**Kick-off: 5-inch toothpick FPV quadcopter**

Pilots are asking us for a light, ready-built camera quadcopter that flies 5-inch propellers and stays in the under-250 g class. We plan 2,000 a year.

**Targets**
- Under 250 g ready to fly with a 55 g pack and its strap.
- It must also carry the 97 g pack. Both packs are four-cell, 14.8 V, 30 mm wide, with XT60 plugs and a 12 mm strap.
- Full thrust at least five times the weight with the 97 g pack, for 30 seconds at a time in air at 40 °C.
- The structure bears 6 N of lift at each propeller.
- Without its pack it fits a bag pocket of 300 x 300 x 100 mm.
- The pilot can set the camera anywhere from 15 to 45 degrees up.
- The control link holds in fast forward flight and in turns.

**Must fit**
- Three-blade 5-inch propellers with a 5 mm bore, changed in the field with one hand tool.
- Analog cameras 19 or 20 mm wide, with an M2 thread in each side.
- For rebuilders: circuit boards on 20 and 25.5 mm square hole patterns, and motors on 9 and 12 mm bolt circles.

**Use**
Dry weather, grass and hard ground. Crashes are normal.

**Making and cost**
Works cost should be 140 euros or less, for a shop price near 230. We build the airframe and the motors ourselves, so that crash spares never wait for a supplier. Catalogue items may go into them.

We have a general workshop for metal and plastics, with sheet work, machining, moulding, printing and electronics assembly. Outside firms do castings, forgings, heat treatment, coatings and bare circuit boards. We have no extraction for fibre dust, so we can't cut fibre laminates.

---

## What 250 g and five times the weight ask for

The craft is budgeted at 169 g. With the 97 g pack it weighs 0.266 kg x 9.81 = 2.6 N, so full thrust must reach 13 N, or 3.3 N a propeller. Hover takes 0.65 N each.

There are three load cases:
- **Lift:** 6 N up at each motor.
- **Flips:** three blades weighing 2.7 g have at most 1/3 x 0.0027 x 0.0645² = 3.7e-6 kg m². At 2,300 rad/s, flipped at 1,000 degrees a second, they put 0.15 N m on the shaft.
- **Brushing grass:** I allow 1 N at an aerial's tip.

## Choices weighed

| Choice | Taken | Alternative | Why it loses |
|---|---|---|---|
| Layout | Square X, motors 143 mm apart | Plus | A propeller would turn dead ahead of the lens |
| Frame | One plate | Bolted arms | Clamp plates and screws add mass, pieces and assembly cost |
| Arm section | 3.5 mm plate, fluted | Solid plate of equal mass, 1.7 mm | 3.1 mm⁴ of bending stiffness against 13.5 |
| Winding | 3,000 rpm/V | 2,250 rpm/V | Needs about 13.8 V for the same peak; a nearly empty pack gives less |
| Speed control | One central board | Four boards on the arms | More boards and wiring to buy and fit |
| Canopy | Moulded | Printed | Printing costs the same for every copy; 2,000 a year can share a mould |

The 129 mm discs clear each other by 143 - 129 = 14 mm. They sweep 143 + 129 = 272 mm square. Diagonal propellers turn the same way and the two pairs turn against each other, so their torques cancel.

The pack hangs under the plate, which leaves the top to the boards and camera. The price is that the craft lands on its pack. Hard ground can crush a cell and set it alight, so before release a tough plastic tray, held by the same strap, must be added to shield the pack. Drop tests with both packs must settle its thickness and weight.

## A plate without carbon

Carbon laminate would make a stiffer plate, but we can't cut it. I use 7075-T6, 3.5 mm thick, with arms 8 mm wide. Flutes 5 mm wide and 2.7 mm deep halve the arm's section.

From a flute's inner end to the motor is 76.6 mm. Lift and flip together give 6 x 76.6 + 150 = 610 N mm. Over a section modulus of 6.3 mm³ that is 97 MPa, against a yield near 500. The tip rises 6 x 76.6³ / (3 x 71,700 x 13.5) = 0.9 mm, and somewhat more with the centre's own flex.

At about 1.1 mm for 6 N, with 23 g at the tip, the arm rings near 80 Hz. That is 4,800 rpm, below the hover speed of about 7,900, so the motors pass through it at low throttle.

## Thrust, and a winding that must be held back

The winding gives 3.2 mN m an ampere: 0.032 N m rated at 10 A and 0.048 N m peak at 15 A. At 22,000 rpm the peak is 110 W. With 60 % of that useful, the disc lifts about 5 N. Hover needs 0.006 N m.

At the peak the motor needs 22,000 / 3,000 = 7.3 V plus 3 V in about 0.2 ohm, so thrust holds as the pack sags. A full 14.8 V would drive about 26 A. The controller must therefore limit each motor to 15 A.

## A 5 mm propeller on 2 mm bearings

The shaft is M5 above and 1.99 mm below. Two 2 x 5 x 2.5 mm bearings sit in a 6.6 mm tube, leaving walls of 0.8 mm. A 3 x 6 mm bearing would leave 0.3 mm.

The bearings' middles are 7.9 mm apart, so a flip loads each with 150 / 7.9 = 19 N, against a catalogue static rating near 50 N. Lift passes from an E-clip through a shim to the lower bearing and its shoulder.

The lock nut clamps the propeller with about 500 N. At friction 0.15 and a mean radius of 3.6 mm, the seat alone holds 0.27 N m, over five times the peak torque.

## Keeping 8 W in moving air

The boards are 33 mm square and turned 45 degrees, so each edge faces an arm and the motor leads run nearly straight. The canopy's skirt ends 5 mm above the plate, and four arches open above it.

I estimate 8 W of loss at full throttle. In a 5 m/s stream, 8 W / (0.0022 m² x 50 W/m²K) is 73 K, so about 113 °C in air at 40 °C. In still air the rise would pass 300 K. The craft must never run loaded on a bench without a fan. Someone will try it, so the speed controller has a heat limit: from 120 °C, 7 K above the estimate for flight, it throttles the motors back. Tests must show whether that saves the board on a bench and still leaves full thrust in flight.

## Camera and aerials

The camera turns on two M2 screws between cheeks 20 mm apart. A 0.5 mm washer on each side takes up a 19 mm case. Friction holds the angle, from 10 to 50 degrees.

Two receiver aerials stand in tubes that lean back 34 degrees in side view, so they come upright when the craft flies nose-down. Grass pulling with 1 N at the tip puts 66 / 1.48 = 45 MPa on a tube at its socket, about where damp PA6 yields. Its strength isn't shown yet: a bend test must prove that it springs back, or it needs a stronger tube. The video antenna snaps into the canopy's tail, where its bead keeps pull off the plug.

## Pieces, materials and processes

| Piece | Material | Process | What that asks of the shape |
|---|---|---|---|
| Frame | 7075-T6 | Routed sheet, anodised | Inside corners for small cutters |
| Motor base, bell top | 7075-T6 | Turned, milled, anodised | Fits on one axis |
| Motor shaft | Stainless 420 | Turned, hardened, ground | Plain ground diameters |
| Flux ring | Mild steel S235 | Turned from tube, nickel plated | Plain bore, gauged before plating |
| Canopy | PA6 | Injection moulded, then drilled | 1.2 mm walls, draft, four slides |
| Tube holders | PA12 | Printed in powder, reamed | None for supports |
| Battery pads | EPDM | Die cut | Flat outline |
| Two circuit boards | FR4 | Etched outside, soldered here | One outline, 25.5 mm pattern |

Propellers, wound stators, magnets, bearings, camera, transmitter, receiver, antenna, plug and fasteners are bought. Catalogue propellers spare us moulds for two hands.

## Leads, assembly and service

Three 24 AWG wires run along each arm in a braided sleeve and pass under the bell between two arms of the motor base. Two 16 AWG wires cross the rear brace to the XT60.

1. Fit the stack screws and standoffs to the plate.
2. Build the motors, screw them down and tie their leads.
3. Seat the speed controller on grommets and solder its wires.
4. Plug the flight controller on top and tape the receiver to it.
5. Load the canopy with tube holders, camera, transmitter and antenna; plug it in and fasten it with four screws.
6. Add aerial tubes, pads and, last, propellers.

The camera and transmitter leads are looped, so the canopy lifts far enough to unplug them. USB is reached through a notch in an arch.

## Check against the brief

The model still lacks the battery tray.

| Target | Verdict |
|---|---|
| Under 250 g with 55 g pack | To be weighed with the strap and the finished tray: the budget gives 169 + 55 = 224 g, leaving 26 g for the strap, the tray and growth |
| Both packs, strap, XT60 | Met: slots 15 mm long, their outer edges 29 mm apart, take the 12 mm strap down the sides of a 30 mm pack, and the lead ends in an XT60 |
| Five times the weight | To be tested; about 7 estimated |
| 30 s full throttle at 40 °C | To be tested with thermocouples on the speed controller and a winding, since 15 A is half as much again as the motors' rating. Each winding turns 3 V x 15 A = 45 W into heat, which uncooled would warm its 5.6 g stator by about 19 K a second. Its cooling in the propeller's stream must be worked out first, and the current limit lowered if that falls short |
| 6 N a propeller | Met, and with a flip added the stresses stay below yield: 97 MPa in the fluted arm, against a yield near 500, and 150 / 0.77 = 194 MPa in the shaft's hardened journal, against one above 1,000. A flip's bending reverses at every turn of the shaft, so the journal's sharp shoulder still needs a corner radius and a fatigue sum |
| 300 x 300 x 100 mm | Met, 272 x 272 x 84 |
| Camera 15 to 45 degrees | Met, 10 to 50 |
| Control link | To be tested |
| Propellers, one tool | Met: M5 shaft, 8 mm nut |
| 19 and 20 mm cameras | Met for 19 mm; 20 mm goes in without washers and with no play, so its fit is to be tested |
| Board and motor patterns | Met for both board patterns and both motor circles. The holes for 20 mm boards are countersunk too, so that no screw head presses on the pack. The countersinks come within 10 - 2.3 = 7.7 mm of the middle line. Pads 24 mm long would cover them, so the pads are 14 mm long and end 0.7 mm short of them |
| Crashes on hard ground | Missed: the pack hits the ground first and has no shield until drop tests have settled the tray |
| Airframe and motors built here | Met, with bought windings, magnets and bearings; hardening and coatings are done outside, so finished spares must be kept in stock |
| 140 euros | Not costed: parts, labour and the mould's share at 2,000 a year must be added up before release; the moulded canopy, single plate, central speed controller and catalogue propellers serve it |

Five weak spots remain. The speed controller and the windings depend on moving air. The arms' 80 Hz mode may need a filter on the gyro. A bent arm costs a whole plate, with all four motors to move across. The aerial tubes aren't yet proved against grass, nor the motor shafts' shoulders against fatigue.

design.py (build123d, millimetres) builds the pieces and their assembly, and ends with product, the parts list, where each made piece names the folder of its shop programs. Its other words: bodies: what moves as one, the first standing still; joins: how the copies of a body hold; joints: a tree, each at 0 in the pose drawn; holds_by: the pair that keeps a setting, or hand, or load; cables: drawn only; order: each copy with the way it comes from, and how far; show: about six seconds of the product at work; in_place: wound, tied or threaded where it sits; yearly: how many are made in a year; spec: the ratings, loads, sizes and flows of such a product; turn: leaves its place by turning; drives: what moves each axis; tools: tool points with their payload; balances: it walks, flies, swims or balances; tolerances: datums, sizes and fits that matter, by piece. Part 1 of 2:

FILE: design.py
"""Five-inch toothpick FPV quadcopter. The nose points to -y, so the craft's own left is +x."""
import functools
import math

from build123d import *


# ---------------------------------------------------------------- frame
MOTOR_AT = 71.5  # x and y of each rotor axis
ARM_L = MOTOR_AT * math.sqrt(2)
PLATE_Z, PLATE_T, PLATE_CHAMFER = 2, 3.5, 0.75  # it stands on its battery pads
DECK = PLATE_Z + PLATE_T
ARM_W, SPINE_W, BRACE_W, MOTOR_PAD_R = 8, 8, 5, 10.5
GUSSET_FROM = 55.5  # where the rear brace starts to widen into the motor pad
BOW_OUTER = [(0, -56), (40, -65.6), (73, -84.5)]  # front brace: three points on each edge
BOW_INNER = [(0, -51), (40, -60.1), (60, -70)]
FRONT_PAD = [(82.2, -73), (65.5, -61)]  # the arc from the brace's point round the motor
EAR_AT, EAR_R = 24, 3.7  # four ears carry the canopy
SIDE_BAY_R, REAR_BAY_R, FRONT_BAY_R, NECK_R, CORNER_R = 5, 5.9, 8.7, 6, 1.6
M2, M2_PITCH, M2_CLEAR, EAR_HOLE_D = 2, 0.4, 2.2, 2.4  # the ears' holes leave room for the canopy to shrink and swell
COUNTERSINK_D, STACK_HEAD_D, FOOT_HEAD_D = 4.6, 4.5, 4.4  # ISO 10642 M2: no head stands proud where the pack lies
MOTOR_CIRCLES, CLIP_RELIEF_D = (9, 12), 5  # motor patterns 9 and 12
STACK_PITCH, SMALL_STACK_PITCH = 25.5, 20  # board patterns 25.5 x 25.5 and 20 x 20
STACK_AT = STACK_PITCH / math.sqrt(2)
STRAP_SLOT_AT, STRAP_SLOT_L, STRAP_SLOT_W = 13, 15, 3  # the pilot's 12 mm strap comes down at the edges of a pack 30 wide
STRAP_WAY_DEPTH = 1  # a groove from slot to slot gives it 2.2 of room under the speed controller's chips
PAD_L, PAD_W, PAD_R, PAD_AT = 14, 8, 2, 11.5  # battery pads, which end short of the countersinks for 20 mm boards
FLUTE_DEPTH, ARM_FLUTE_W, BRACE_FLUTE_W, MOTOR_POCKET_D, MOTOR_POCKET_DEPTH = 2.7, 5, 2.5, 17, 2
ARM_FLUTE, SPINE_FLUTE, REAR_FLUTE = (27, 88), (-32, -49), 58  # ends along an arm, along y, and to each side
BOW_FLUTE = [(5, -54.1), (40, -62.8), (59, -72.5)]

# ---------------------------------------------------------------- motor 1506, heights above the plate
BASE_D, BASE_T, BASE_ARM_W, BASE_ROOT_R = 16.4, 2.5, 4.2, 3.2
TUBE_D, TUBE_TOP, TUBE_BORE, TUBE_SHOULDER_D = 6.6, 10.4, 4.2, 7.4
BEARING_BORE, BEARING_D, BEARING_W, BEARING_PRESS = 2, 5, 2.5, 0.012  # MR52ZZ
BEARING_RACES, BALL_D, BALLS = (3.1, 3.9), 0.8, 7
BOND, LEAD_IN = 0.05, 0.2  # play of a bonded seat, chamfer at each mouth
STATOR_D, STATOR_H, STATOR_Z, TEETH = 15, 6, 4.2, 9
YOKE_D, TOOTH_W, SHOE_T, SLOT_MOUTH = 8.2, 1.4, 0.6, 1.2
COIL_R, COIL_T, COIL_HEAD, COIL_TURNS = (4.3, 6.5), 0.7, 0.9, 4  # ends along the tooth, build beside and over it, turns that show
TAIL_AT, TAIL_D, TAIL_Z = 5.5, 0.9, 1  # the winding's three ends
MAGNETS, MAGNET_W, AIR_GAP = 12, 3, 0.3  # north and south face inward by turns
BELL_D, RING_BORE, RING_Z, RING_TOP = 20.8, 19.2, 3.6, 11
RING_PRESS, FINGER_L = 0.06, 1.2  # the bell top's spigot is pressed into the ring, and its twelve fingers space the magnets
RIM_TOP, RIM_BORE, SEAT_D, SEAT_Z, CONE_TOP = 11.7, 17.6, 9, 15.3, 14.3
HUB_UNDER, HUB_UNDER_D, HUB_BORE, HUB_PRESS = 11.5, 14, 5.2, 0.03  # a reamed bore on a ground seat, which holds the shaft against the lock nut
SPOKES, SPOKE_W, WINDOW_R, WINDOW_CORNER = 4, 2.4, (5, 8.8), 1.1
SHAFT_TOP, SHAFT_END, THREAD_Z, THREAD_D, THREAD_PITCH = 26.5, -1.5, 18.5, 5, 0.8  # M5 propeller shaft
DIMPLE_D, DIMPLE_DEPTH = 3, 1.5
COLLAR_D, COLLAR_T, SHOULDER_D, JOURNAL_D = 6.2, 0.6, 3, 1.99  # the journal slides through its bearings
SHIM_T, SHIM_D, CLIP_GROOVE_D, CLIP_T, CLIP_D, CLIP_PLAY = 0.2, 3, 1.5, 0.4, 4, 0.05  # DIN 6799 1.5
END_PLAY = 0.05  # set by picking the shim from 0.1 to 0.3
NUT_FLANGE_D, NUT_FLANGE_T, NUT_AF, NUT_HEX_TOP, NUT_COLLAR_D, NUT_H = 10.6, 1, 8, 4.3, 7.4, 5.7

# ---------------------------------------------------------------- propeller 5125
PROP_HUB_D, PROP_HUB_H, PROP_BORE, BLADES = 12.4, 5, 5.1, 3
BLADE_EDGE, BLADE_NOSE, BLADE_CAMBER = 0.3, 0.25, 0.04  # the trailing edge; the nose's length over the thickness; camber over chord
# radius, leading and trailing edge across, their heights, thickness
BLADE = [(4, 3.1, -2.9, 3.6, 1.2, 2.1), (8, 4, -3.5, 3.9, 1, 2), (14, 4.7, -5.2, 4.5, 0.7, 1.7),
         (21, 5.2, -6.2, 5, 0.6, 1.5), (30, 5.7, -5, 5.1, 1.5, 1.25), (40, 5.9, -3.1, 4.9, 2.5, 1.05),
         (50, 5.2, -1.9, 4.5, 3, 0.85), (58, 3.9, -1.3, 4.1, 3.2, 0.65), (63, 2.6, -1.1, 3.9, 3.3, 0.5),
         (64.5, 1.2, -1, 3.7, 3.3, 0.45)]
# name, arm's angle, hand (1 anticlockwise from above), angles of the first blade and of the first spoke
ROTORS = [("front left", -45, 1, 16, 38), ("rear left", 45, -1, 104, 7),
          ("rear right", 135, 1, 69, 78), ("front right", 225, -1, 47, 25)]

# ---------------------------------------------------------------- canopy
STANDOFF_H, STANDOFF_AF, WALL, LUG_T, LUG_R, DRAFT = 5, 4, 1.2, 2, 3.5, 1
FOOT_Z = DECK + STANDOFF_H
# height; nose y; x, y at nose shoulder, cheek, before the ear, ear, behind it, hip, tail shoulder; back y
CANOPY = [(FOOT_Z, -27.4, 4.2, -24.9, 12.5, -13.8, 21.7, -4.9, 26.3, 0, 21.7, 4.9, 12.9, 12.9, 4.5, 21.7, 24.2),
          (15, -27, 4.1, -24.5, 12.4, -13.7, 21.2, -4.8, 25.4, 0, 21.2, 4.8, 12.7, 12.7, 4.4, 21.5, 24),
          (19, -26.2, 4.3, -23.6, 12.3, -13.6, 19.5, -5.2, 22.5, 0, 19.5, 5.2, 12.5, 12.5, 4.3, 21.2, 23.6),
          (23.5, -23.2, 5.6, -21, 12.1, -13.5, 16.4, -6.2, 17.8, 0, 16.4, 5.8, 11.8, 12, 4.4, 19.8, 21.9),
          (29, -20.3, 6.7, -18.7, 11.8, -13.4, 14.4, -6.7, 15.1, -0.5, 13.9, 5.2, 10.4, 10.1, 4.7, 13.6, 14.4),
          (35, -19, 6.6, -17.5, 11.4, -13.1, 13.1, -7.2, 13.4, -1.8, 12.4, 3.6, 9.4, 8.1, 4.7, 10.2, 10.6),
          (41, -17.7, 5.9, -16.5, 10.5, -12.4, 12.2, -7.6, 12.3, -3.2, 11.2, 1.4, 8.4, 5, 4.3, 6.7, 7.1),
          (46, -15.7, 4.9, -14.7, 8.5, -11.6, 9.9, -8, 9.9, -4.9, 8.9, -1.4, 6.6, 1.3, 3.4, 2.7, 3.1),
          (49.6, -12.2, 2.9, -11.7, 4.9, -10, 5.8, -8.1, 5.8, -6.4, 5.2, -4.4, 3.8, -2.8, 2, -1.9, -1.6),
          (51, -8.2, 0.5, -8.1, 0.9, -7.8, 1.1, -7.5, 1.1, -7.1, 1, -6.7, 0.7, -6.4, 0.4, -6.2, -6.1)]
LEG_INSIDE, NOTCH_W, PILOT_D, PILOT_DEPTH = 21.8, 4.2, 1.7, 8.5
SHUT_OFF, SIDE_LEG_INSIDE = 3, 21.7  # the lean where cavity and core meet in an opening; the side legs' inner faces at the upper board's top
POST_R = 3  # the nose and the tail reach down to the plate, and are screwed from below
ARCH_TOP, ARCH_W, ARCH_FOOT_W, USB_NOTCH_W, USB_NOTCH_TOP = 18, 20, 26, 11.2, 20.5  # the notch passes a Micro-B plug's 10.6 x 8.5 grip
LENS_WINDOW_W, LENS_WINDOW_Z, LENS_WINDOW_R = 16.4, (29.6, 50), (8, 7.4)
BROW = [(-7, 16.8, 50.6), (-18, 20, 52.6)]  # y, width and top of the rim round the lens window, which flares
BROW_FRONT = [(-9.6, 53), (-13.9, 46), (-15.4, 39), (-15.8, 29)]  # y, z of its face
REAR_WINDOW, REAR_WINDOW_Z = [(9.4, 11.5), (4.2, 18.4), (2.4, 22.3)], 29  # its front edge leans about this height
TAIL_PLAN = [(5.6, 18.5), (3.3, 30.1)]
TAIL_FLOOR, TAIL_TOP, TAIL_HOLLOW = 20.5, 31.6, (3.6, 1.8)
TAIL_RISE = [(17, 23.5), (22.3, 28), (23, TAIL_TOP)]
# The antenna snaps in between two long jaws. Its bead lies in a gap across them, so no pull reaches its plug
CRADLE_MOUTH, CRADLE_GRIP, CRADLE_SLIT_W, CRADLE_TOP_W, CRADLE_SHOULDER_Z, BEAD_PLAY = 3, 0.04, 1.8, 4.6, 27, 0.05
VENT_SLOPE = 32
VENTS = [(-3, 40.2, 6.5, 1.8), (-2.9, 36.3, 6.8, 1.8), (-4.6, 26.6, 11.5, 1.6)]  # rear end y, z; length, width
PIVOT_Y, PIVOT_Z, BAY_W, CHEEK_T, CHEEK_W = -9, 35, 20, 1.3, 7  # the bay takes 19 and 20 mm cameras
RECESS_L, RECESS_W = 7, 4.4

# ---------------------------------------------------------------- camera, about its pivot with the lens toward -y
CAMERA_TILT, CAMERA_RANGE = 32, (10, 50)
CAMERA_W, CAMERA_R, CAMERA_FRONT, CAMERA_BACK, CAMERA_BOSS_D, CAMERA_THREAD_L = 19, 4, 0.5, 7.5, 4.5, 3
MOUNT_D, MOUNT_END, LENS_THREAD_D = 14.4, 3.2, 12  # M12 x 0.5
LOCK_RING_D, LOCK_RING_END, LOCK_RING_NOTCHES = 15.4, 4.8, 32
BARREL_D, BARREL_END, LENS_D, LENS_END, GLASS_D = 14.4, 8.4, 14, 11.4, 10
CAMERA_SOCKET_AT, CAMERA_SOCKET = (-4, -2), (4.6, 1.6, 2.6)
WASHER_D, WASHER_T = 5, (BAY_W - CAMERA_W) / 2

# ---------------------------------------------------------------- receiver aerials
HOLDER_AT, HOLDER_YAW, HOLDER_PITCH = (14, -9.9, 25.3), -30, 13  # where the screw meets the skin, and how it points
HOLDER_T, HOLDER_W = 1.8, 5.8
HOLDER_SEAT, NUT_PAD_D = 1.8, 5.2  # a flat pad inside the canopy for the nut
PEG_AT, PEG_D, PEG_L = (-4.1, 1.9), 2, 1  # a peg in a second hole keeps the holder from turning
SOCKET_FROM, AERIAL_TIP = (14.2, -16.2, 26.3), (31.4, 22.3, 83.2)
SOCKET_D, SOCKET_L, SOCKET_FLOOR = 4.4, 5.2, 1
AERIAL_TUBE_D, AERIAL_TUBE_BORE, AERIAL_TUBE_L, AERIAL_GRIP = 2.6, 1.6, 69, 0.08
GRIP_RING_W, SOCKET_RELIEF_D = 1, 2.9  # two rings in the socket bite into the tube
CAP_D, CAP_L, CAP_END_T, COAX_D = 4.2, 16, 1.1, 0.9

# ---------------------------------------------------------------- board stack, in the boards' own axes, turned 45 degrees
BOARD_W, BOARD_T, BOARD_R, BOARD_HOLE_D, STACK_TURN = 33, 1.6, 6, 3, 45  # the corners float 0.9 clear of the canopy's legs
NUT_T, GROMMET_D, GROMMET_BORE, GROMMET_FLANGES = 1.6, 4.6, 2.1, (1.2, 1.5)
ESC_Z = DECK + NUT_T + GROMMET_FLANGES[0]
BOARD_GAP = 2 * GROMMET_FLANGES[1]
FC_Z = ESC_Z + BOARD_T + BOARD_GAP
FC_TOP = FC_Z + BOARD_T
WIRE_PAD_AT, PHASE_PADS = 15, (-1.5, 2.5, 6.5)  # from the middle, and along the edge
PHASE_PAD, SOLDER_H = (2, 2.8), 1.5
BATTERY_PAD, BATTERY_HOLE_D = (14.25, 6.75), 2.8  # the plus wire's; the minus wire's lies opposite
LINK_SOCKET, LINK_TONGUE = (4.6, 3.8, 2.2), (3.2, 1.8, 1.3)  # Hirose DF12, 0.5 mm pitch, 3 mm mated
CHIP_W, CHIP_H, CHIP_LEADS_W = 10, 1.6, 12  # LQFP-64
USB_OVERHANG, USB_SHELL, USB_WALL = 0.7, (7.5, 5, 2.5), 0.3  # USB Micro-B; the flange at its mouth hangs past the board's edge
USB_AT = (BOARD_W - USB_SHELL[1]) / 2 + USB_OVERHANG
# JST SH, 1 mm pitch: middle, turn, ways
SOCKETS = {"video": ((13.7, -4.8), -90, 4), "camera": ((-4.8, 13.7), 0, 3), "receiver": ((-13.7, -1), 90, 3), "led": ((-13.7, 6), 90, 3)}
SH_D, SH_H, SH_POCKET_D, SH_FLOOR, SH_MATED_H, SH_GRIP = 2.9, 4.25, 1.9, 1, 5.6, 0.02
TAPE_W, TAPE_T = 10, 1
RECEIVER, RECEIVER_Y = (12, 21.5, 3.2), 3.5
RECEIVER_Z = FC_TOP + CHIP_H + TAPE_T
VTX_TOP, VTX_T, VTX_OUTLINE = 27.3, 0.8, [(10, 3.9), (10, 8), (7.3, 12), (3.8, 18)]
VTX_SCREW_AT, VTX_BOSS_D, VTX_PILOT_DEPTH = (10, 6), 4.2, 4.6  # it hangs in the canopy's air stream by two screws 20 apart
VTX_SHIELD, VTX_SHIELD_Y = (12, 7.5, 1.6), 9.5
VTX_Z = VTX_TOP - VTX_T
VTX_NOTCH, VTX_HOLES, VTX_HOLES_Y, VTX_HOLE_D = (3.4, 0.8), (1.4, 2.7), 16.8, 0.6
UFL_Y, UFL_D, UFL_H, CRIMP_END, CRIMP_Z = 13.2, 2, 1.2, 3.8, 1.7  # U.FL socket, 50 ohms
ANTENNA_Z, ANTENNA_COAX_D, ANTENNA_STEM_D, ANTENNA_BEAD_D, ANTENNA_D = 30, 2.2, 3.6, 5.6, 17  # RG178 in heat-shrink
ANTENNA_Y = (22.5, 27.5, 28.6, 30.2, 31.3, 33.2, 39.6)  # stem, bead, waist, collar, dish, cap, end

# ---------------------------------------------------------------- motor leads, along the arm
MOTOR_WIRE_D, MOTOR_WIRE_PITCH = 1.3, 1.35  # 24 AWG
SLEEVE, SLEEVE_W, SLEEVE_H, SLEEVE_T = (29, 83), 5.4, 3.6, 0.35
LEAD_SHRINK, LEAD_SHRINK_H = (85, 92), 2.8
TIE_AT, TIE_W, TIE_T, TIE_HEAD = 57, 2, 0.8, (3.8, 3.2, 3.6)

# ---------------------------------------------------------------- battery lead
LEAD_X, BATTERY_WIRE_D, BATTERY_CORE_D, SHRINK_T, SHRINK_GRIP, SOLDER_L, BARE_L = -2, 3, 1.6, 0.4, 0.02, 2.4, 3.4  # 16 AWG
LEAD_BEND = {1: (1.3, 43, 7.7), -1: (-5.6, 43, 7.7)}  # where the plus and the minus wire sag
LEAD_RUN = [(1.9, 58, 7.5), (1.7, 66, 7.6), (2.4, 73, 7.9), (3.4, 81, 9.7)]  # side by side: half their spacing, y, z
CAPACITOR_D, CAPACITOR_L, CAPACITOR_AT, CAPACITOR_TILT, CAPACITOR_PITCH = 8, 14, (LEAD_X, 71.3, 14.1), 8, 3.5
PLUG_AT, PLUG_PITCH, PLUG_YAW = (LEAD_X, 90.8, 12.2), 9, -9
PLUG, PLUG_R, PLUG_WALL, PLUG_DEPTH, PLUG_PROUD = (15.6, 15.6, 8), 1, 0.8, 7.5, 1.6  # XT60
PIN_PITCH, PIN_D, CUP_D, CUP_L = 7.2, 3.5, 4, 2.6
# y, width, bottom and top height, upper and lower corner radius of the heat-shrink before it reaches the plug
SHRINK = [(67.5, 7.8, 5.6, 11, 2.6, 1.9), (69, 8.6, 5.5, 14.4, 3.9, 1.9), (70.3, 9.9, 5.5, 18.1, 4.5, 1.9), (72, 10.5, 5.6, 18.8, 4.7, 1.9),
          (78, 10.9, 7, 19.4, 4.9, 1.9), (84.3, 11.4, 8.5, 20.4, 4.9, 1.9), (86.6, 11.8, 8.8, 18.6, 4.2, 1.9), (88.6, 14.6, 7.7, 17, 3, 1.8)]
SIGNAL_WIRE_D = 0.6  # 30 AWG

# ---------------------------------------------------------------- shared helpers
ON_BASE = (Align.CENTER, Align.CENTER, Align.MIN)
OUTWARD = (Align.MIN, Align.CENTER, Align.MIN)
FROM_FRONT = (Align.CENTER, Align.MIN, Align.CENTER)
ALONG_Y = Plane((0, 0, 0), (-1, 0, 0), (0, 1, 0))  # sketches on it have z up and extrude toward +y


def evenly(rows, count):
    """Rows at even steps on smooth curves through the given ones, which never overshoot them."""
    steps = [math.hypot(b[0] - a[0], max(abs(v - u) for u, v in zip(a[1:], b[1:]))) for a, b in zip(rows, rows[1:])]
    rates = [[(v - u) / h for u, v in zip(a, b)] for a, b, h in zip(rows, rows[1:], steps)]
    inner = [[2 * p * q / (p + q) if p * q > 0 else 0 for p, q in zip(a, b)] for a, b in zip(rates, rates[1:])]
    slopes, out = [rates[0], *inner, rates[-1]], []
    for i in range(count):
        s, k = i * sum(steps) / (count - 1), 0
        while k < len(steps) - 1 and s > steps[k]:
            s, k = s - steps[k], k + 1
        t, h = s / steps[k], steps[k]
        out.append([(1 + 2 * t) * (1 - t) ** 2 * a + t * (1 - t) ** 2 * h * p + t * t * (3 - 2 * t) * b + t * t * (t - 1) * h * q
                    for a, b, p, q in zip(rows[k], rows[k + 1], slopes[k], slopes[k + 1])])
    return out


def nearest(shapes, x, y):
    return min(shapes, key=lambda s: math.hypot(s.center().X - x, s.center().Y - y))


def polar(radius, angle):
    return radius * math.cos(math.radians(angle)), radius * math.sin(math.radians(angle))


def both_sides(half):
    """The corners of a shape that is symmetric about x = 0, from those of its left half."""
    return [*half, *((-x, y) for x, y in half[::-1])]


def half_section(points):
    """The half section (radius, height) of a round piece, to be revolved about z."""
    with BuildSketch(Plane.XZ) as section:
        Polygon(*points, align=None)
    return section.sketch


def ring(bore, outside, height):
    with BuildPart() as part:
        Cylinder(outside / 2, height, align=ON_BASE)
        Cylinder(bore / 2, height, align=ON_BASE, mode=Mode.SUBTRACT)
    return part.part


def two_radii(width, low, high, low_r, high_r):
    """A rectangle from low to high, whose lower and upper corners are rounded differently."""
    with BuildSketch() as shape:
        Polygon(*both_sides([(width / 2, low), (width / 2, high)]), align=None)
        fillet(shape.vertices().group_by(Axis.Y)[0], low_r)
        fillet(shape.vertices().group_by(Axis.Y)[-1], high_r)
    return shape.sketch


# ---------------------------------------------------------------- frame
@functools.cache
def frame_outline():
    edge = ARM_W / math.sqrt(2)  # where an arm's edge crosses an axis
    brace, crotch = MOTOR_AT - BRACE_W / 2, BOW_INNER[-1][0]
    gusset = (GUSSET_FROM, brace + BRACE_W)
    to_motor = Vector(MOTOR_AT, MOTOR_AT) - Vector(gusset)
    lean = math.degrees(math.asin(MOTOR_PAD_R / to_motor.length))
    tangent = Vector(gusset) + to_motor.rotate(Axis.Z, lean) * math.cos(math.radians(lean))
    with BuildSketch() as half:
        with BuildLine():  # front brace and front motor pad
            ThreePointArc(*BOW_OUTER)
            ThreePointArc(BOW_OUTER[-1], *FRONT_PAD)
            Polyline(FRONT_PAD[-1], (crotch, -crotch), BOW_INNER[-1])
            ThreePointArc(*BOW_INNER)
            Line(BOW_INNER[0], BOW_OUTER[0])
        make_face()
        with BuildLine():  # rear brace and rear motor pad
            Polyline((MOTOR_AT - MOTOR_PAD_R / 2, brace), (0, brace), (0, brace + BRACE_W), gusset, tangent)
            neck = Vector(MOTOR_AT, MOTOR_AT) + Vector(polar(MOTOR_PAD_R, 230))
            ThreePointArc(tangent, (MOTOR_AT + MOTOR_PAD_R, MOTOR_AT), neck)
            Line(neck, (MOTOR_AT - MOTOR_PAD_R / 2, brace))
        make_face()
        for angle in (45, -45):
            Rectangle(2 * ARM_L, ARM_W, rotation=angle)
        Rectangle(SPINE_W, BRACE_W / 2 - BOW_INNER[0][1], align=(Align.CENTER, Align.MAX))
        for angle in (0, 90):
            SlotCenterToCenter(2 * EAR_AT, 2 * EAR_R, rotation=angle)
        Rectangle(4 * MOTOR_AT, 4 * MOTOR_AT, align=(Align.MIN, Align.CENTER), mode=Mode.INTERSECT)
        neck_x, neck_y = MOTOR_AT - ARM_W / 2, MOTOR_AT - MOTOR_PAD_R
        for x, y, radius in [(EAR_R + edge, EAR_R, SIDE_BAY_R), (EAR_R + edge, -EAR_R, SIDE_BAY_R), (EAR_R, EAR_R + edge, REAR_BAY_R),
                             (SPINE_W / 2, -SPINE_W / 2 - edge, FRONT_BAY_R), (SPINE_W / 2, BOW_INNER[0][1], CORNER_R),
                             (*gusset, NECK_R), (brace - edge, brace, CORNER_R), (*BOW_INNER[-1], CORNER_R),
                             (crotch, -crotch - edge, CORNER_R), (neck_x, neck_y, NECK_R), (neck_x, -neck_y, NECK_R)]:
            fillet(nearest(half.vertices(), x, y), radius)
        mirror(about=Plane.YZ)
        fillet(nearest(half.vertices(), *BOW_OUTER[0]), NECK_R)
    return half.sketch


EAR_HOLES, STACK_HOLES = ([polar(r, a) for a in range(0, 360, 90)] for r in (EAR_AT, STACK_AT))
BOARD_HOLES = [*STACK_HOLES, *(polar(SMALL_STACK_PITCH / math.sqrt(2), a) for a in range(45, 360, 90))]
SUNK_HOLES = [*BOARD_HOLES, *EAR_HOLES[1::2]]
MOTOR_PLACES = [polar(ARM_L, arm) for _, arm, *_ in ROTORS]


def flutes():
    """Middle line and width of each flute in the underside."""
    arms = [Edge.make_line(*(polar(r, arm) for r in ARM_FLUTE)) for _, arm, *_ in ROTORS]
    spine, rear = Edge.make_line(*((0, y) for y in SPINE_FLUTE)), Edge.make_line((-REAR_FLUTE, MOTOR_AT), (REAR_FLUTE, MOTOR_AT))
    bows = [Edge.make_three_point_arc(*((side * x, y) for x, y in BOW_FLUTE)) for side in (1, -1)]
    return [*((line, ARM_FLUTE_W) for line in (*arms, spine)), *((line, BRACE_FLUTE_W) for line in (rear, *bows))]


def strap_slot():
    with BuildSketch() as slot:
        with Locations((STRAP_SLOT_AT, 0)):
            SlotOverall(STRAP_SLOT_L, STRAP_SLOT_W, rotation=90)
    return slot.sketch


def make_frame():
    with BuildPart() as frame:
        extrude(frame_outline(), PLATE_T, dir=(0, 0, 1))
        chamfer(frame.faces().filter_by(Plane.XY).edges(), PLATE_CHAMFER)
        with BuildSketch():
            with Locations(*BOARD_HOLES):
                Circle(M2_CLEAR / 2)
            with Locations(*EAR_HOLES):
                Circle(EAR_HOLE_D / 2)
            with Locations(*MOTOR_PLACES):
                Circle(CLIP_RELIEF_D / 2)
                with PolarLocations(sum(MOTOR_CIRCLES) / 4, 4):
                    SlotCenterToCenter((MOTOR_CIRCLES[1] - MOTOR_CIRCLES[0]) / 2, M2_CLEAR)
            with PolarLocations(0, 2):
                add(strap_slot())
        extrude(amount=PLATE_T, mode=Mode.SUBTRACT)
        openings = [Face(wire) for wire in frame.faces().sort_by(Axis.Z)[0].inner_wires()]
        chamfer([edge for x in (STRAP_SLOT_AT, -STRAP_SLOT_AT) for edge in nearest(openings, x, 0).edges()], PLATE_CHAMFER)
        with BuildSketch(Plane.XY.offset(PLATE_T)):
            RectangleRounded(2 * STRAP_SLOT_AT + STRAP_SLOT_W, STRAP_SLOT_L, STRAP_SLOT_W / 2)
        extrude(amount=-STRAP_WAY_DEPTH, mode=Mode.SUBTRACT)
        with BuildSketch():
            for line, width in flutes():
                SlotArc(line, width)
        extrude(amount=FLUTE_DEPTH, dir=(0, 0, 1), mode=Mode.SUBTRACT)
        with Locations(*MOTOR_PLACES):
            Cylinder(MOTOR_POCKET_D / 2, MOTOR_POCKET_DEPTH, align=ON_BASE, mode=Mode.SUBTRACT)
        with Locations(*SUNK_HOLES):
            Cone(COUNTERSINK_D / 2, 0, COUNTERSINK_D / 2, align=ON_BASE, mode=Mode.SUBTRACT)
    return frame.part


def make_battery_pad():
    with BuildPart() as pad:
        with BuildSketch():
            RectangleRounded(PAD_L, PAD_W, PAD_R)
        extrude(amount=PLATE_Z)
    return pad.part


# ---------------------------------------------------------------- motor
BASE_HOLES = [polar(MOTOR_CIRCLES[1] / 2, a) for a in range(45, 360, 90)]
MAGNET_TOP = STATOR_Z + STATOR_H
SEAT_R = (BEARING_D - BEARING_PRESS) / 2
BASE_SEAT = [(SEAT_R + LEAD_IN, 0), (SEAT_R, LEAD_IN), (SEAT_R, BEARING_W), (TUBE_BORE / 2, BEARING_W)]  # one at each end of the tube
BASE_TUBE = [(TUBE_D / 2 - LEAD_IN, TUBE_TOP), (TUBE_D / 2, TUBE_TOP - LEAD_IN), (TUBE_D / 2, STATOR_Z), (TUBE_SHOULDER_D / 2, STATOR_Z),
             (TUBE_SHOULDER_D / 2, BASE_T)]


def base_outline():
    """Four arms; the leads pass between two of them."""
    with BuildSketch() as cross:
        for angle in (45, -45):
            Rectangle(2 * BASE_D, BASE_ARM_W, rotation=angle)
        fillet(cross.vertices().sort_by_distance((0, 0, 0))[:4], BASE_ROOT_R)
        Circle(BASE_D / 2, mode=Mode.INTERSECT)
    return cross.sketch


def make_motor_base():
    with BuildPart() as base:
        extrude(base_outline(), BASE_T)
        revolve(half_section([(0, TUBE_TOP), *BASE_TUBE, (TUBE_SHOULDER_D / 2, 0), (0, 0)]), Axis.Z)
        revolve(half_section([(0, 0), *BASE_SEAT, *((r, TUBE_TOP - z) for r, z in BASE_SEAT[::-1]), (0, TUBE_TOP)]), Axis.Z, mode=Mode.SUBTRACT)
        with Locations(*BASE_HOLES):
            Hole(M2 / 2)
    return base.part


def make_bearing_outer():
    """With its balls and shields."""
    with BuildPart() as outer:
        add(ring(BEARING_RACES[0] + 2 * BOND, BEARING_D, BEARING_W))
        with Locations((0, 0, BEARING_W / 2)):
            Cylinder(BEARING_RACES[1] / 2, 2 * BALL_D, mode=Mode.SUBTRACT)
            with PolarLocations(sum(BEARING_RACES) / 4, BALLS):
                Sphere(BALL_D / 2)
    return outer.part


def make_bearing_inner():
    with BuildPart() as inner:
        add(ring(BEARING_BORE, BEARING_RACES[0], BEARING_W))
        with Locations((0, 0, BEARING_W / 2)):
            Torus(sum(BEARING_RACES) / 4, BALL_D / 2 + 0.01, mode=Mode.SUBTRACT)
    return inner.part


def make_stator_core():
    with BuildPart() as core:
        with BuildSketch():
            Circle(STATOR_D / 2)
            Circle(STATOR_D / 2 - SHOE_T, mode=Mode.SUBTRACT)
            with PolarLocations(STATOR_D / 2, TEETH):
                Rectangle(4 * SHOE_T, SLOT_MOUTH, mode=Mode.SUBTRACT)
            with PolarLocations(0, TEETH, 180):
                Rectangle((STATOR_D - SHOE_T) / 2, TOOTH_W, align=(Align.MIN, Align.CENTER))
            Circle(YOKE_D / 2)
            Circle((TUBE_D + BOND) / 2, mode=Mode.SUBTRACT)
        extrude(amount=STATOR_H)
    return core.part


def make_stator_winding():
    turn, middle = (COIL_R[1] - COIL_R[0]) / COIL_TURNS, STATOR_Z + STATOR_H / 2
    with BuildPart() as coil:
        for k in range(COIL_TURNS):
            with BuildSketch(Plane.YZ.offset(COIL_R[0] + k * turn)):
                with Locations((0, middle)):
                    RectangleRounded(TOOTH_W + 2 * COIL_T, STATOR_H + 2 * COIL_HEAD, TOOTH_W - 0.1)
            wire = extrude(amount=turn, mode=Mode.PRIVATE)
            add(wire.solid().chamfer(turn / 3, None, wire.faces().filter_by(Plane.YZ).edges()))
        with Locations((0, 0, middle)):
            Box(STATOR_D, TOOTH_W, STATOR_H, mode=Mode.SUBTRACT)
    with BuildPart() as winding:
        with PolarLocations(0, TEETH, 180):
            add(coil.part)
        with Locations((0, 0, STATOR_Z - TAIL_D - BOND)):  # the jumpers from coil to coil
            add(ring(2 * TAIL_AT - 1.3 * TAIL_D, 2 * TAIL_AT + 1.3 * TAIL_D, TAIL_D))
        with Locations(*((-TAIL_AT, k * MOTOR_WIRE_PITCH, TAIL_Z) for k in (-1, 0, 1))):
            Cylinder(TAIL_D / 2, STATOR_Z - TAIL_Z - TAIL_D / 2, align=ON_BASE)
    return winding.part


def make_flux_ring():
    with BuildPart() as flux:
        add(ring(RING_BORE, BELL_D, RING_TOP - RING_Z))
        chamfer(flux.edges().filter_by(GeomType.CIRCLE), LEAD_IN)
    return flux.part


def make_magnet():
    """An arc with parallel sides. It is bought in two kinds, magnetised inward and outward."""
    with BuildPart() as magnet:
        add(ring(STATOR_D + 2 * AIR_GAP, RING_BORE - BOND, STATOR_H))
        Box(RING_BORE, MAGNET_W, STATOR_H, align=OUTWARD, mode=Mode.INTERSECT)
    return magnet.part


FINGER_Z, SPIGOT_R, NOTCH_FOR_MAGNET = MAGNET_TOP - FINGER_L, (RING_BORE + RING_PRESS) / 2, MAGNET_W + BOND
BELL_UNDERSIDE = [(RIM_BORE / 2, FINGER_Z), (RIM_BORE / 2, RING_TOP), (HUB_UNDER_D / 2, HUB_UNDER), (HUB_BORE / 2 + LEAD_IN, HUB_UNDER),
                  (HUB_BORE / 2, HUB_UNDER + LEAD_IN)]
BELL_TOPSIDE = [(SEAT_D / 2, SEAT_Z), (SEAT_D / 2, CONE_TOP), (BELL_D / 2, RIM_TOP)]
BELL_SPIGOT = [(BELL_D / 2, RING_TOP), (SPIGOT_R, RING_TOP), (SPIGOT_R, FINGER_Z + LEAD_IN), (SPIGOT_R - LEAD_IN, FINGER_Z)]


def bell_window():
    with BuildSketch() as window:
        Circle(WINDOW_R[1])
        Circle(WINDOW_R[0], mode=Mode.SUBTRACT)
        with Locations((SPOKE_W / 2, SPOKE_W / 2)):
            Rectangle(BELL_D, BELL_D, align=(Align.MIN, Align.MIN), mode=Mode.INTERSECT)
        fillet(window.vertices(), WINDOW_CORNER)
    return window.sketch


def make_bell_top():
    with BuildPart() as bell:
        revolve(half_section([*BELL_UNDERSIDE, (HUB_BORE / 2, SEAT_Z), *BELL_TOPSIDE, *BELL_SPIGOT]), Axis.Z)
        with BuildSketch():
            with PolarLocations(0, SPOKES):
                add(bell_window())
        extrude(amount=SEAT_Z, mode=Mode.SUBTRACT)
        with PolarLocations(0, MAGNETS):
            Box(BELL_D, NOTCH_FOR_MAGNET, MAGNET_TOP, align=OUTWARD, mode=Mode.SUBTRACT)
    return bell.part


CLIP_Z = -SHIM_T - END_PLAY - CLIP_T
SHAFT_LOWER = [(JOURNAL_D / 2 - LEAD_IN, SHAFT_END), (JOURNAL_D / 2, SHAFT_END + LEAD_IN), (JOURNAL_D / 2, CLIP_Z), (CLIP_GROOVE_D / 2, CLIP_Z),
               (CLIP_GROOVE_D / 2, CLIP_Z + CLIP_T + CLIP_PLAY), (JOURNAL_D / 2, CLIP_Z + CLIP_T + CLIP_PLAY), (JOURNAL_D / 2, TUBE_TOP),
               (SHOULDER_D / 2, TUBE_TOP), (SHOULDER_D / 2, HUB_UNDER - COLLAR_T), (COLLAR_D / 2, HUB_UNDER - COLLAR_T)]
SHAFT_UPPER = [(COLLAR_D / 2, HUB_UNDER), ((HUB_BORE + HUB_PRESS) / 2, HUB_UNDER), ((HUB_BORE + HUB_PRESS) / 2, SEAT_Z - 2 * LEAD_IN),
               (THREAD_D / 2, SEAT_Z - LEAD_IN / 2), (THREAD_D / 2, SHAFT_TOP - 0.5), (THREAD_D / 2 - 0.5, SHAFT_TOP)]


def make_motor_shaft():
    with BuildPart() as shaft:
        revolve(half_section([(0, SHAFT_END), *SHAFT_LOWER, *SHAFT_UPPER, (DIMPLE_D / 2, SHAFT_TOP), (0, SHAFT_TOP - DIMPLE_DEPTH)]), Axis.Z)
    return shaft.part


def make_shim():
    return ring(BEARING_BORE + BOND, SHIM_D, SHIM_T)


def make_clip():
    with BuildPart() as clip:
        add(ring(CLIP_GROOVE_D, CLIP_D, CLIP_T))
        Box(CLIP_D, 0.85 * CLIP_GROOVE_D, CLIP_T, align=OUTWARD, mode=Mode.SUBTRACT)
    return clip.part


def make_prop_nut():
    with BuildPart() as nut:
        with BuildSketch():
            RegularPolygon(NUT_AF / 2, 6, major_radius=False)
        extrude(amount=NUT_HEX_TOP)
        revolve(half_section([(0, 0), (NUT_AF, 0), (NUT_AF, NUT_HEX_TOP - NUT_AF / 4), (NUT_AF / 2, NUT_HEX_TOP), (0, NUT_HEX_TOP)]), Axis.Z, mode=Mode.INTERSECT)
        revolve(half_section([(0, 0), (NUT_FLANGE_D / 2, 0), (NUT_FLANGE_D / 2, 0.6 * NUT_FLANGE_T), (NUT_COLLAR_D / 2, 1.5 * NUT_FLANGE_T),
                              (NUT_COLLAR_D / 2, NUT_H), (0, NUT_H)]), Axis.Z)
        fillet(nut.edges().group_by(Axis.Z)[-1], 0.6)  # the collar is rolled over the nylon insert
        Hole(THREAD_D / 2)
    return nut.part


# ---------------------------------------------------------------- propeller
@functools.cache
def blade_stations():
    return evenly(BLADE, 20)


def blade_line(station, hand, along, side):
    """A point of the blade's section: along the chord from the leading edge (0 to 1), on the back (1), the face (-1) or between (0)."""
    radius, lead, trail, lead_z, trail_z, thickness = station
    swell = 2.6 * math.sqrt(along) * (1 - along)  # 1 at a third of the chord
    camber = 4 * BLADE_CAMBER * (lead - trail) * along * (1 - along)
    upright = math.hypot(1, (lead_z - trail_z) / (lead - trail))
    z = lead_z + (trail_z - lead_z) * along + camber + side * upright * (BLADE_EDGE + (thickness - BLADE_EDGE) * swell) / 2
    return Vector(radius, hand * (lead + (trail - lead) * along), z)


def blade(hand):
    sections = []
    for station in blade_stations():
        _, lead, trail, *_, thickness = station
        nose, tail = (length / (lead - trail) for length in (BLADE_NOSE * thickness, 0.4 * BLADE_EDGE))  # the round edges' shares of the chord
        chord = [(math.sqrt(nose) + (math.sqrt(1 - tail) - math.sqrt(nose)) * k / 6) ** 2 for k in range(7)]
        back, face = ([blade_line(station, hand, along, side) for along in chord] for side in (1, -1))
        sections.append(Wire([Edge.make_spline(back, parameters=list(range(7))),
                              Edge.make_three_point_arc(back[-1], blade_line(station, hand, 1, 0), face[-1]),
                              Edge.make_spline(face[::-1], parameters=list(range(7))),
                              Edge.make_three_point_arc(face[0], blade_line(station, hand, 0, 0), back[0])]))
    return Solid.make_loft(sections)


def propeller(hand):
    hub, bore, taper = PROP_HUB_D / 2, PROP_BORE / 2, PROP_HUB_H / 2 * math.tan(math.radians(DRAFT))
    with BuildPart() as prop:
        revolve(half_section([(bore, 0), (hub - taper, 0), (hub, PROP_HUB_H / 2), (hub - taper, PROP_HUB_H - 0.4),
                              (hub - taper - 0.4, PROP_HUB_H), (bore + 1.2 * taper, PROP_HUB_H)]), Axis.Z)
        with PolarLocations(0, BLADES):
            add(blade(hand))
    return prop.part


def make_anticlockwise_propeller():
    return propeller(1)


def make_clockwise_propeller():
    return propeller(-1)


# ---------------------------------------------------------------- canopy
HOLDER_WAY = Vector(*polar(math.cos(math.radians(HOLDER_PITCH)), HOLDER_YAW), math.sin(math.radians(HOLDER_PITCH)))
HOLDER_PLANE = Plane(HOLDER_AT, Vector(0, 0, 1).cross(HOLDER_WAY), HOLDER_WAY)
AERIAL_PLANE = Plane(SOCKET_FROM, z_dir=Vector(AERIAL_TIP) - Vector(SOCKET_FROM))
CANOPY_TOP = CANOPY[-1][0]


def on_side(plane, side):
    """A plane of the left side (1), or its like on the right (-1)."""
    flip = lambda v: Vector(side * v.X, v.Y, v.Z)
    return Plane(flip(plane.origin), flip(plane.x_dir) * side, flip(plane.z_dir))


@functools.cache
def canopy_body(wall=0):
    """The canopy's skin as one solid, or the room that lies a wall's thickness inside it."""
    rings, wires = [], []
    for z, nose, *flank, back in evenly(CANOPY, 22):
        side = list(zip(flank[::2], flank[1::2]))
        rings.append([Vector(x, y, z) for x, y in [(0, back), *((-x, y) for x, y in side[::-1]), (0, nose), *side]])
    for k, here in enumerate(rings):
        below, above, count = rings[max(k - 1, 0)], rings[min(k + 1, len(rings) - 1)], len(here)
        normals = [(here[(i + 1) % count] - here[i - 1]).cross(above[i] - below[i]).normalized() for i in range(count)]
        drop = wall * sum(n.Z for n in normals) / count if k else wall
        points = [p - Vector(n.X, n.Y) * ((wall - drop * n.Z) / (1 - n.Z ** 2)) - Vector(0, 0, drop) for p, n in zip(here, normals)]
        across = (points[1] - points[-1]) * 0.45
        wires.append(Wire([Edge.make_spline([*points, points[0]], [across, across], parameters=list(range(count + 1)), scale=False)]))
    return Solid.make_loft(wires)


def leaning(radius, angle, z):
    """An upright plane at that radius and height, facing outward at that angle, leant back for a shut-off."""
    level, rise = polar(1, SHUT_OFF)
    return Plane((*polar(radius, angle), z), z_dir=(*polar(level, angle), rise))


def between_legs():
    """The four legs stay solid outside this. The side legs lean more, for the screws' notches open through them."""
    with BuildPart() as square:
        with BuildSketch(Plane.XY.offset(DECK)):
            Rectangle(2 * EAR_AT, 2 * LEG_INSIDE)
        extrude(amount=CANOPY_TOP, taper=0.6 * DRAFT)
        for angle in (0, 180):
            split(bisect_by=leaning(SIDE_LEG_INSIDE, angle, FC_TOP), keep=Keep.BOTTOM)
    return square.part


def arch(arm):
    """The opening over an arm; the first has the notch for the USB plug."""
    with BuildPart() as opening:
        with BuildSketch(Plane((0, 0, 0), (*polar(1, arm + 90), 0), (*polar(1, arm), 0)).offset(BOARD_W / 3)):
            Polygon(*both_sides([(ARCH_FOOT_W / 2, FOOT_Z - WALL), (ARCH_FOOT_W / 2 - 0.5, ARCH_TOP - 3.5), (ARCH_W / 2, ARCH_TOP)]), align=None)
            if arm == ROTORS[0][1]:
                Polygon(*both_sides([(USB_NOTCH_W / 2 + 0.5, ARCH_TOP), (USB_NOTCH_W / 2, USB_NOTCH_TOP)]), align=None)
                fillet(vertices().group_by(Axis.Y)[-1], WALL)
        extrude(amount=EAR_AT)
        split(bisect_by=leaning(EAR_AT, arm, FOOT_Z), keep=Keep.BOTTOM)
    return opening.part


def rear_window():
    with BuildPart() as window:
        with BuildSketch(Plane.XY.offset(TAIL_FLOOR)):
            Polygon(*both_sides(REAR_WINDOW), align=None)
        extrude(amount=CANOPY_TOP / 2)
        draft(window.faces().filter_by(Plane.XY, reverse=True).sort_by(Axis.Y)[1:], Plane.XY.offset(TAIL_FLOOR), -0.6 * DRAFT)
        draft(window.faces().sort_by(Axis.Y)[0], Plane.XY.offset(REAR_WINDOW_Z), -SHUT_OFF)
        corners = window.faces().sort_by(Axis.Y)[0].edges().sort_by(Axis.X)
        fillet([corners[0], corners[-1]], WALL)
    return window.part


def nut_pad(side):
    """A flat for the holder's nut, square to its screw; above it the pad runs straight up into the wall."""
    with BuildPart() as pad:
        with BuildSketch(on_side(HOLDER_PLANE, side).offset(-HOLDER_SEAT)):
            Circle(NUT_PAD_D / 2)
        with BuildSketch(on_side(HOLDER_PLANE, side)):
            with Locations((0, NUT_PAD_D / 2)):
                Ellipse(NUT_PAD_D * 0.8, NUT_PAD_D * 1.4)
        loft()
    return pad.part


@functools.cache
def canopy_outside():
    """The skin with the rim round the lens, the screw lugs, the tail and the two posts."""
    with BuildPart() as brow:
        for y, width, top in BROW:
            with BuildSketch(ALONG_Y.offset(y)):
                Polygon(*both_sides([(width / 2 + 0.5, FOOT_Z), (width / 2, top)]), align=None)
                fillet(vertices().group_by(Axis.Y)[-1], width / 2 - 0.8)
        loft()
        with BuildSketch(Plane.YZ):
            with BuildLine():
                Spline(*BROW_FRONT)
                Polyline(BROW_FRONT[0], (0, BROW_FRONT[0][1]), (0, BROW_FRONT[-1][1]), BROW_FRONT[-1])
            make_face()
        extrude(amount=LENS_WINDOW_W, both=True, mode=Mode.INTERSECT)
    with BuildPart() as tail:
        with BuildSketch(Plane.XY.offset(FOOT_Z)):
            Polygon(*both_sides(TAIL_PLAN), align=None)
        extrude(amount=TAIL_TOP - FOOT_Z, taper=0.6 * DRAFT)
        with BuildSketch(Plane.YZ):
            Polygon(*TAIL_RISE, (TAIL_RISE[0][0], TAIL_TOP), align=None)
        extrude(amount=EAR_AT, both=True, mode=Mode.SUBTRACT)
        with BuildSketch(ALONG_Y):  # the jaws thin toward their lips
            Polygon(*both_sides([(TAIL_PLAN[0][0], FOOT_Z), (TAIL_PLAN[0][0], CRADLE_SHOULDER_Z), (CRADLE_TOP_W / 2, TAIL_TOP)]), align=None)
        extrude(amount=2 * EAR_AT, mode=Mode.INTERSECT)
    with BuildPart() as posts:
        with Locations((0, EAR_AT, DECK), (0, -EAR_AT, DECK)):
            Cone(POST_R - 0.1, POST_R, STANDOFF_H, align=ON_BASE)
        add(between_legs(), mode=Mode.SUBTRACT)
    with BuildPart() as outside:
        add(canopy_body())
        fillet(outside.faces().sort_by(Axis.Z)[-1].edges(), 1)  # the crown
        add([brow.part, tail.part, posts.part])
        with Locations((EAR_AT, 0, FOOT_Z), (-EAR_AT, 0, FOOT_Z)):
            Cone(LUG_R, LUG_R - 0.1, LUG_T, align=ON_BASE)
    return outside.part

@functools.cache
def canopy_room():
    """All that opens downward: the room inside, the four arches and the screw holes."""
    with BuildPart() as room:
        add(canopy_body(WALL))
        add(between_legs(), mode=Mode.INTERSECT)
        for side in (1, -1):  # cheeks for the camera
            with BuildSketch(Plane.XY.offset(PIVOT_Z - CHEEK_W / 2)):
                with Locations((side * (BAY_W / 2 + WALL * 3 + 0.04), PIVOT_Y)):
                    Rectangle(6 * WALL, CHEEK_W)
            extrude(amount=CANOPY_TOP - PIVOT_Z, taper=-0.6 * DRAFT, mode=Mode.SUBTRACT)
            add(nut_pad(side), mode=Mode.SUBTRACT)
            with BuildSketch(Plane.XY.offset(VTX_TOP)):  # bosses for the transmitter, joined to the wall
                with Locations((side * (VTX_SCREW_AT[0] + VTX_BOSS_D), VTX_SCREW_AT[1])):
                    SlotCenterToCenter(2 * VTX_BOSS_D, VTX_BOSS_D)
            extrude(amount=CANOPY_TOP - VTX_TOP, taper=-0.6 * DRAFT, mode=Mode.SUBTRACT)
            with Locations((side * VTX_SCREW_AT[0], VTX_SCREW_AT[1], VTX_TOP)):
                Cone(PILOT_D / 2 + 0.05, PILOT_D / 2, VTX_PILOT_DEPTH, align=ON_BASE)
        for _, arm, *_ in ROTORS:
            add(arch(arm))
        with Locations((0, EAR_AT, DECK), (0, -EAR_AT, DECK)):  # a lead for the screw, then its pilot
            Cone(EAR_HOLE_D / 2 + 0.05, EAR_HOLE_D / 2 - 0.05, STANDOFF_H / 2, align=ON_BASE)
            Cone(PILOT_D / 2 + 0.08, PILOT_D / 2 - 0.05, STANDOFF_H + PILOT_DEPTH, align=ON_BASE)
        with BuildSketch(Plane.XY.offset(FOOT_Z)):
            with Locations((0, TAIL_PLAN[-1][1] - WALL - TAIL_HOLLOW[1] / 2)):
                SlotOverall(*TAIL_HOLLOW)
        extrude(amount=TAIL_FLOOR - WALL - FOOT_Z, taper=0.6 * DRAFT)
        with Locations((EAR_AT, 0, FOOT_Z - WALL), (-EAR_AT, 0, FOOT_Z - WALL)):
            Cylinder(EAR_HOLE_D / 2, LUG_T + WALL, align=ON_BASE)
    return room.part


@functools.cache
def canopy_top_cuts():
    """All that opens upward: the notches over the ears, the rear window and the gap for the antenna's bead."""
    with BuildPart() as cuts:
        with BuildSketch(Plane.XY.offset(FOOT_Z + LUG_T)):
            with PolarLocations(EAR_AT + LUG_R, 2):
                SlotCenterToCenter(2 * LUG_R + 1.2, NOTCH_W)
        extrude(amount=CANOPY_TOP / 3, taper=-DRAFT)
        add(rear_window())
        with BuildSketch(Plane.XY.offset(ANTENNA_Z - ANTENNA_BEAD_D / 2 - LEAD_IN)):
            with Locations((0, (ANTENNA_Y[1] + ANTENNA_Y[2]) / 2)):
                Rectangle(2 * ANTENNA_BEAD_D, ANTENNA_Y[2] - ANTENNA_Y[1] + BEAD_PLAY)
        extrude(amount=ANTENNA_BEAD_D, taper=-0.6 * DRAFT)
    return cuts.part


@functools.cache
def canopy_cradle_cut(reach=ANTENNA_Y[-1]):
    """It opens to the rear: the antenna's seat, the slit that lets the jaws spring, and the mouth, which flares to lead the stem in."""
    start, lip = REAR_WINDOW[-1][1] - LEAD_IN, TAIL_TOP - 0.3
    with BuildPart() as cut:
        with BuildSketch(ALONG_Y.offset(start)):
            with Locations((0, ANTENNA_Z)):
                Circle((ANTENNA_STEM_D - CRADLE_GRIP) / 2)
            Polygon(*both_sides([(CRADLE_SLIT_W / 2, TAIL_FLOOR), (CRADLE_SLIT_W / 2, ANTENNA_Z - 1), (CRADLE_MOUTH / 2, ANTENNA_Z),
                                 (CRADLE_MOUTH / 2 - 0.1, lip), (CRADLE_MOUTH / 2 + 0.5, lip + 1)]), align=None)
            fillet(vertices().group_by(Axis.Y)[0], CRADLE_SLIT_W / 3)
        extrude(amount=reach - start)
    return cut.part


@functools.cache
def canopy_side_cuts(side, reach=EAR_AT):
    """All that opens to one side: vents, the camera screw's recess and hole."""
    def slot(y, z, length, width):
        with Locations(Location((y, z), 180 - VENT_SLOPE)):
            with Locations((length / 2, 0)):
                SlotOverall(length, width)

    with BuildPart() as cuts:
        with BuildSketch(Plane.YZ.offset(side * BAY_W / 3)):
            for vent in VENTS:
                slot(*vent)
            with Locations((PIVOT_Y, PIVOT_Z)):
                Circle(M2_CLEAR / 2)
        extrude(amount=side * (reach - BAY_W / 3))
        with BuildSketch(Plane.YZ.offset(side * (BAY_W / 2 + CHEEK_T))):
            back = polar(RECESS_L - RECESS_W / 2, -VENT_SLOPE)
            slot(PIVOT_Y + back[0], PIVOT_Z + back[1], RECESS_L, RECESS_W)
        extrude(amount=side * (reach - BAY_W / 2 - CHEEK_T))
    return cuts.part


@functools.cache
def canopy_lens_cut(reach=EAR_AT):
    start = PIVOT_Y - 0.5
    with BuildPart() as cut:
        extrude(ALONG_Y.offset(start) * two_radii(LENS_WINDOW_W, *LENS_WINDOW_Z, *LENS_WINDOW_R), reach + start, dir=(0, -1, 0))
    return cut.part


def holder_holes():
    """Where each holder's screw and peg pass through the skin."""
    return [on_side(HOLDER_PLANE, side).location * Pos(side * x, y) for side in (1, -1) for x, y in ((0, 0), PEG_AT)]


def make_canopy():
    with BuildPart() as canopy:
        add(canopy_outside())
        for cut in (canopy_top_cuts(), canopy_side_cuts(1), canopy_side_cuts(-1), canopy_lens_cut(), canopy_cradle_cut(), canopy_room()):
            add(cut, mode=Mode.SUBTRACT)
        with Locations(*holder_holes()):
            Cylinder(M2_CLEAR / 2, 2 * HOLDER_SEAT + WALL, mode=Mode.SUBTRACT)
    return canopy.part


def holder_socket(side):
    return on_side(HOLDER_PLANE, side).location.inverse() * on_side(AERIAL_PLANE, side).location


def tube_holder(side):
    """Built about its screw: a lug that lies on the canopy's skin, and on it a block as wide as the socket for the tube."""
    seat, socket = on_side(HOLDER_PLANE, side), holder_socket(side)
    axis = Plane(socket).z_dir
    across = axis.cross(Vector(0, 0, 1)).normalized()
    block = Plane(socket.position, across, axis)  # its y points at the canopy
    corners = [socket.position + axis * along + across * (way * SOCKET_D / 2) for along in (0, SOCKET_L) for way in (1, -1)]
    with BuildPart() as holder:
        with BuildSketch(Plane.XY.offset(-WALL)):
            with BuildLine():
                CenterArc((0, 0), HOLDER_W / 2, 0, 360)
                Polyline(*((p.X, p.Y) for p in corners))
            make_hull()
        extrude(amount=HOLDER_T + WALL, dir=(0, 0, 1))
        with Locations(block):
            Box(SOCKET_D, socket.position.Z, SOCKET_L, align=(Align.CENTER, Align.MIN, Align.MIN))
        with Locations(socket):
            Cylinder(SOCKET_D / 2, SOCKET_L, align=ON_BASE)
            Cylinder(AERIAL_TUBE_BORE / 2, 2 * SOCKET_L, mode=Mode.SUBTRACT)
            with Locations((0, 0, SOCKET_FLOOR)):
                Cylinder((AERIAL_TUBE_D - AERIAL_GRIP) / 2, 2 * SOCKET_L, align=ON_BASE, mode=Mode.SUBTRACT)
            with Locations((0, 0, (SOCKET_FLOOR + SOCKET_L) / 2)):
                Cylinder(SOCKET_RELIEF_D / 2, SOCKET_L - SOCKET_FLOOR - 2 * GRIP_RING_W, mode=Mode.SUBTRACT)
        Hole(M2_CLEAR / 2)
        add(seat.to_local_coords(canopy_body()), mode=Mode.SUBTRACT)
        with Locations((side * PEG_AT[0], PEG_AT[1], -PEG_L)):
            Cylinder(PEG_D / 2, PEG_L + HOLDER_T / 2, align=ON_BASE)
        chamfer(holder.edges().group_by(Axis.Z)[0], LEAD_IN)
    return holder.part


def make_left_tube_holder():
    return tube_holder(1)


def make_right_tube_holder():
    return tube_holder(-1)


def make_aerial_tube():
    return ring(AERIAL_TUBE_BORE, AERIAL_TUBE_D, AERIAL_TUBE_L)


def make_tube_cap():
    with BuildPart() as cap:
        Cylinder(CAP_D / 2, CAP_L, align=ON_BASE)
        fillet(cap.edges().group_by(Axis.Z)[-1], CAP_D / 2 - 0.1)
        chamfer(cap.edges().group_by(Axis.Z)[0], LEAD_IN)
        Cylinder(AERIAL_TUBE_D / 2, CAP_L - CAP_END_T, align=ON_BASE, mode=Mode.SUBTRACT)
    return cap.part


# ---------------------------------------------------------------- camera
def make_camera_case():
    with BuildPart() as case:
        with BuildSketch(ALONG_Y.offset(CAMERA_FRONT)):
            RectangleRounded(CAMERA_W, CAMERA_W, CAMERA_R)
        extrude(amount=CAMERA_BACK - CAMERA_FRONT)
        chamfer(case.faces().filter_by(Plane.XZ).edges(), 0.6)
        with BuildSketch(ALONG_Y.offset(CAMERA_FRONT)):
            Circle(MOUNT_D / 2)
        extrude(amount=-CAMERA_FRONT - MOUNT_END)
        Cylinder(CAMERA_BOSS_D / 2, CAMERA_W, rotation=(0, 90, 0))
        with Locations((CAMERA_SOCKET_AT[0], CAMERA_BACK, CAMERA_SOCKET_AT[1])):
            Box(*CAMERA_SOCKET, align=FROM_FRONT)
        with BuildSketch(ALONG_Y):
            Circle(LENS_THREAD_D / 2)
        extrude(amount=-MOUNT_END, mode=Mode.SUBTRACT)
        with Locations(*((side * (CAMERA_W - CAMERA_THREAD_L) / 2, 0, 0) for side in (1, -1))):
            Cylinder(M2 / 2, CAMERA_THREAD_L, rotation=(0, 90, 0), mode=Mode.SUBTRACT)
    return case.part


def make_camera_lens():
    """Along z, from the sensor outward."""
    with BuildPart() as lens:
        with BuildSketch(Plane.XY.offset(MOUNT_END)):
            Circle(LOCK_RING_D / 2)
            with PolarLocations(LOCK_RING_D / 2, LOCK_RING_NOTCHES):
                Rectangle(0.5, 0.5, rotation=45, mode=Mode.SUBTRACT)
        extrude(amount=LOCK_RING_END - MOUNT_END)
        revolve(half_section([(0, 0), (LENS_THREAD_D / 2, 0), (LENS_THREAD_D / 2, LOCK_RING_END + 0.3), (BARREL_D / 2, LOCK_RING_END + 0.3),
                              (BARREL_D / 2, BARREL_END), (LENS_D / 2, BARREL_END), (LENS_D / 2, LENS_END - 0.5), (LENS_D / 2 - 0.5, LENS_END),
                              (GLASS_D / 2, LENS_END), (GLASS_D / 2, LENS_END - 1.5), (0, LENS_END - 1.5)]), Axis.Z)
    return lens.part


def make_camera_glass():
    with BuildPart() as glass:
        with BuildSketch(Plane.XZ):
            with BuildLine():
                Polyline((0, LENS_END), (0, LENS_END - 1.5), (GLASS_D / 2, LENS_END - 1.5), (GLASS_D / 2, LENS_END - 0.9))
                TangentArc((0, LENS_END), (GLASS_D / 2, LENS_END - 0.9), tangent=(1, 0))
            make_face()
        revolve(axis=Axis.Z)
    return glass.part


# ---------------------------------------------------------------- boards and what is plugged into them
def board_outline():
    with BuildSketch() as outline:
        RectangleRounded(BOARD_W, BOARD_W, BOARD_R)
        with GridLocations(STACK_PITCH, STACK_PITCH, 2, 2):
            Circle(BOARD_HOLE_D / 2, mode=Mode.SUBTRACT)
    return outline.sketch


def make_speed_controller():
    with BuildPart() as board:
        extrude(board_outline(), BOARD_T)
        with Locations(BATTERY_PAD, BATTERY_PAD[::-1]):
            Hole(BATTERY_HOLE_D / 2)
    return board.part


def make_flight_controller():
    with BuildPart() as board:
        extrude(board_outline(), BOARD_T)
    return board.part


def make_grommet():
    low, high = GROMMET_FLANGES
    with BuildPart() as grommet:
        add(ring(GROMMET_BORE, GROMMET_D, low + BOARD_T + high))
        with Locations((0, 0, low)):
            add(ring(BOARD_HOLE_D, 2 * GROMMET_D, BOARD_T), mode=Mode.SUBTRACT)
    return grommet.part


def make_link_socket():
    with BuildPart() as socket:
        Box(*LINK_SOCKET, align=ON_BASE)
        with Locations((0, 0, LINK_SOCKET[2] - LINK_TONGUE[2])):
            Box(*LINK_TONGUE, align=ON_BASE, mode=Mode.SUBTRACT)
    return socket.part
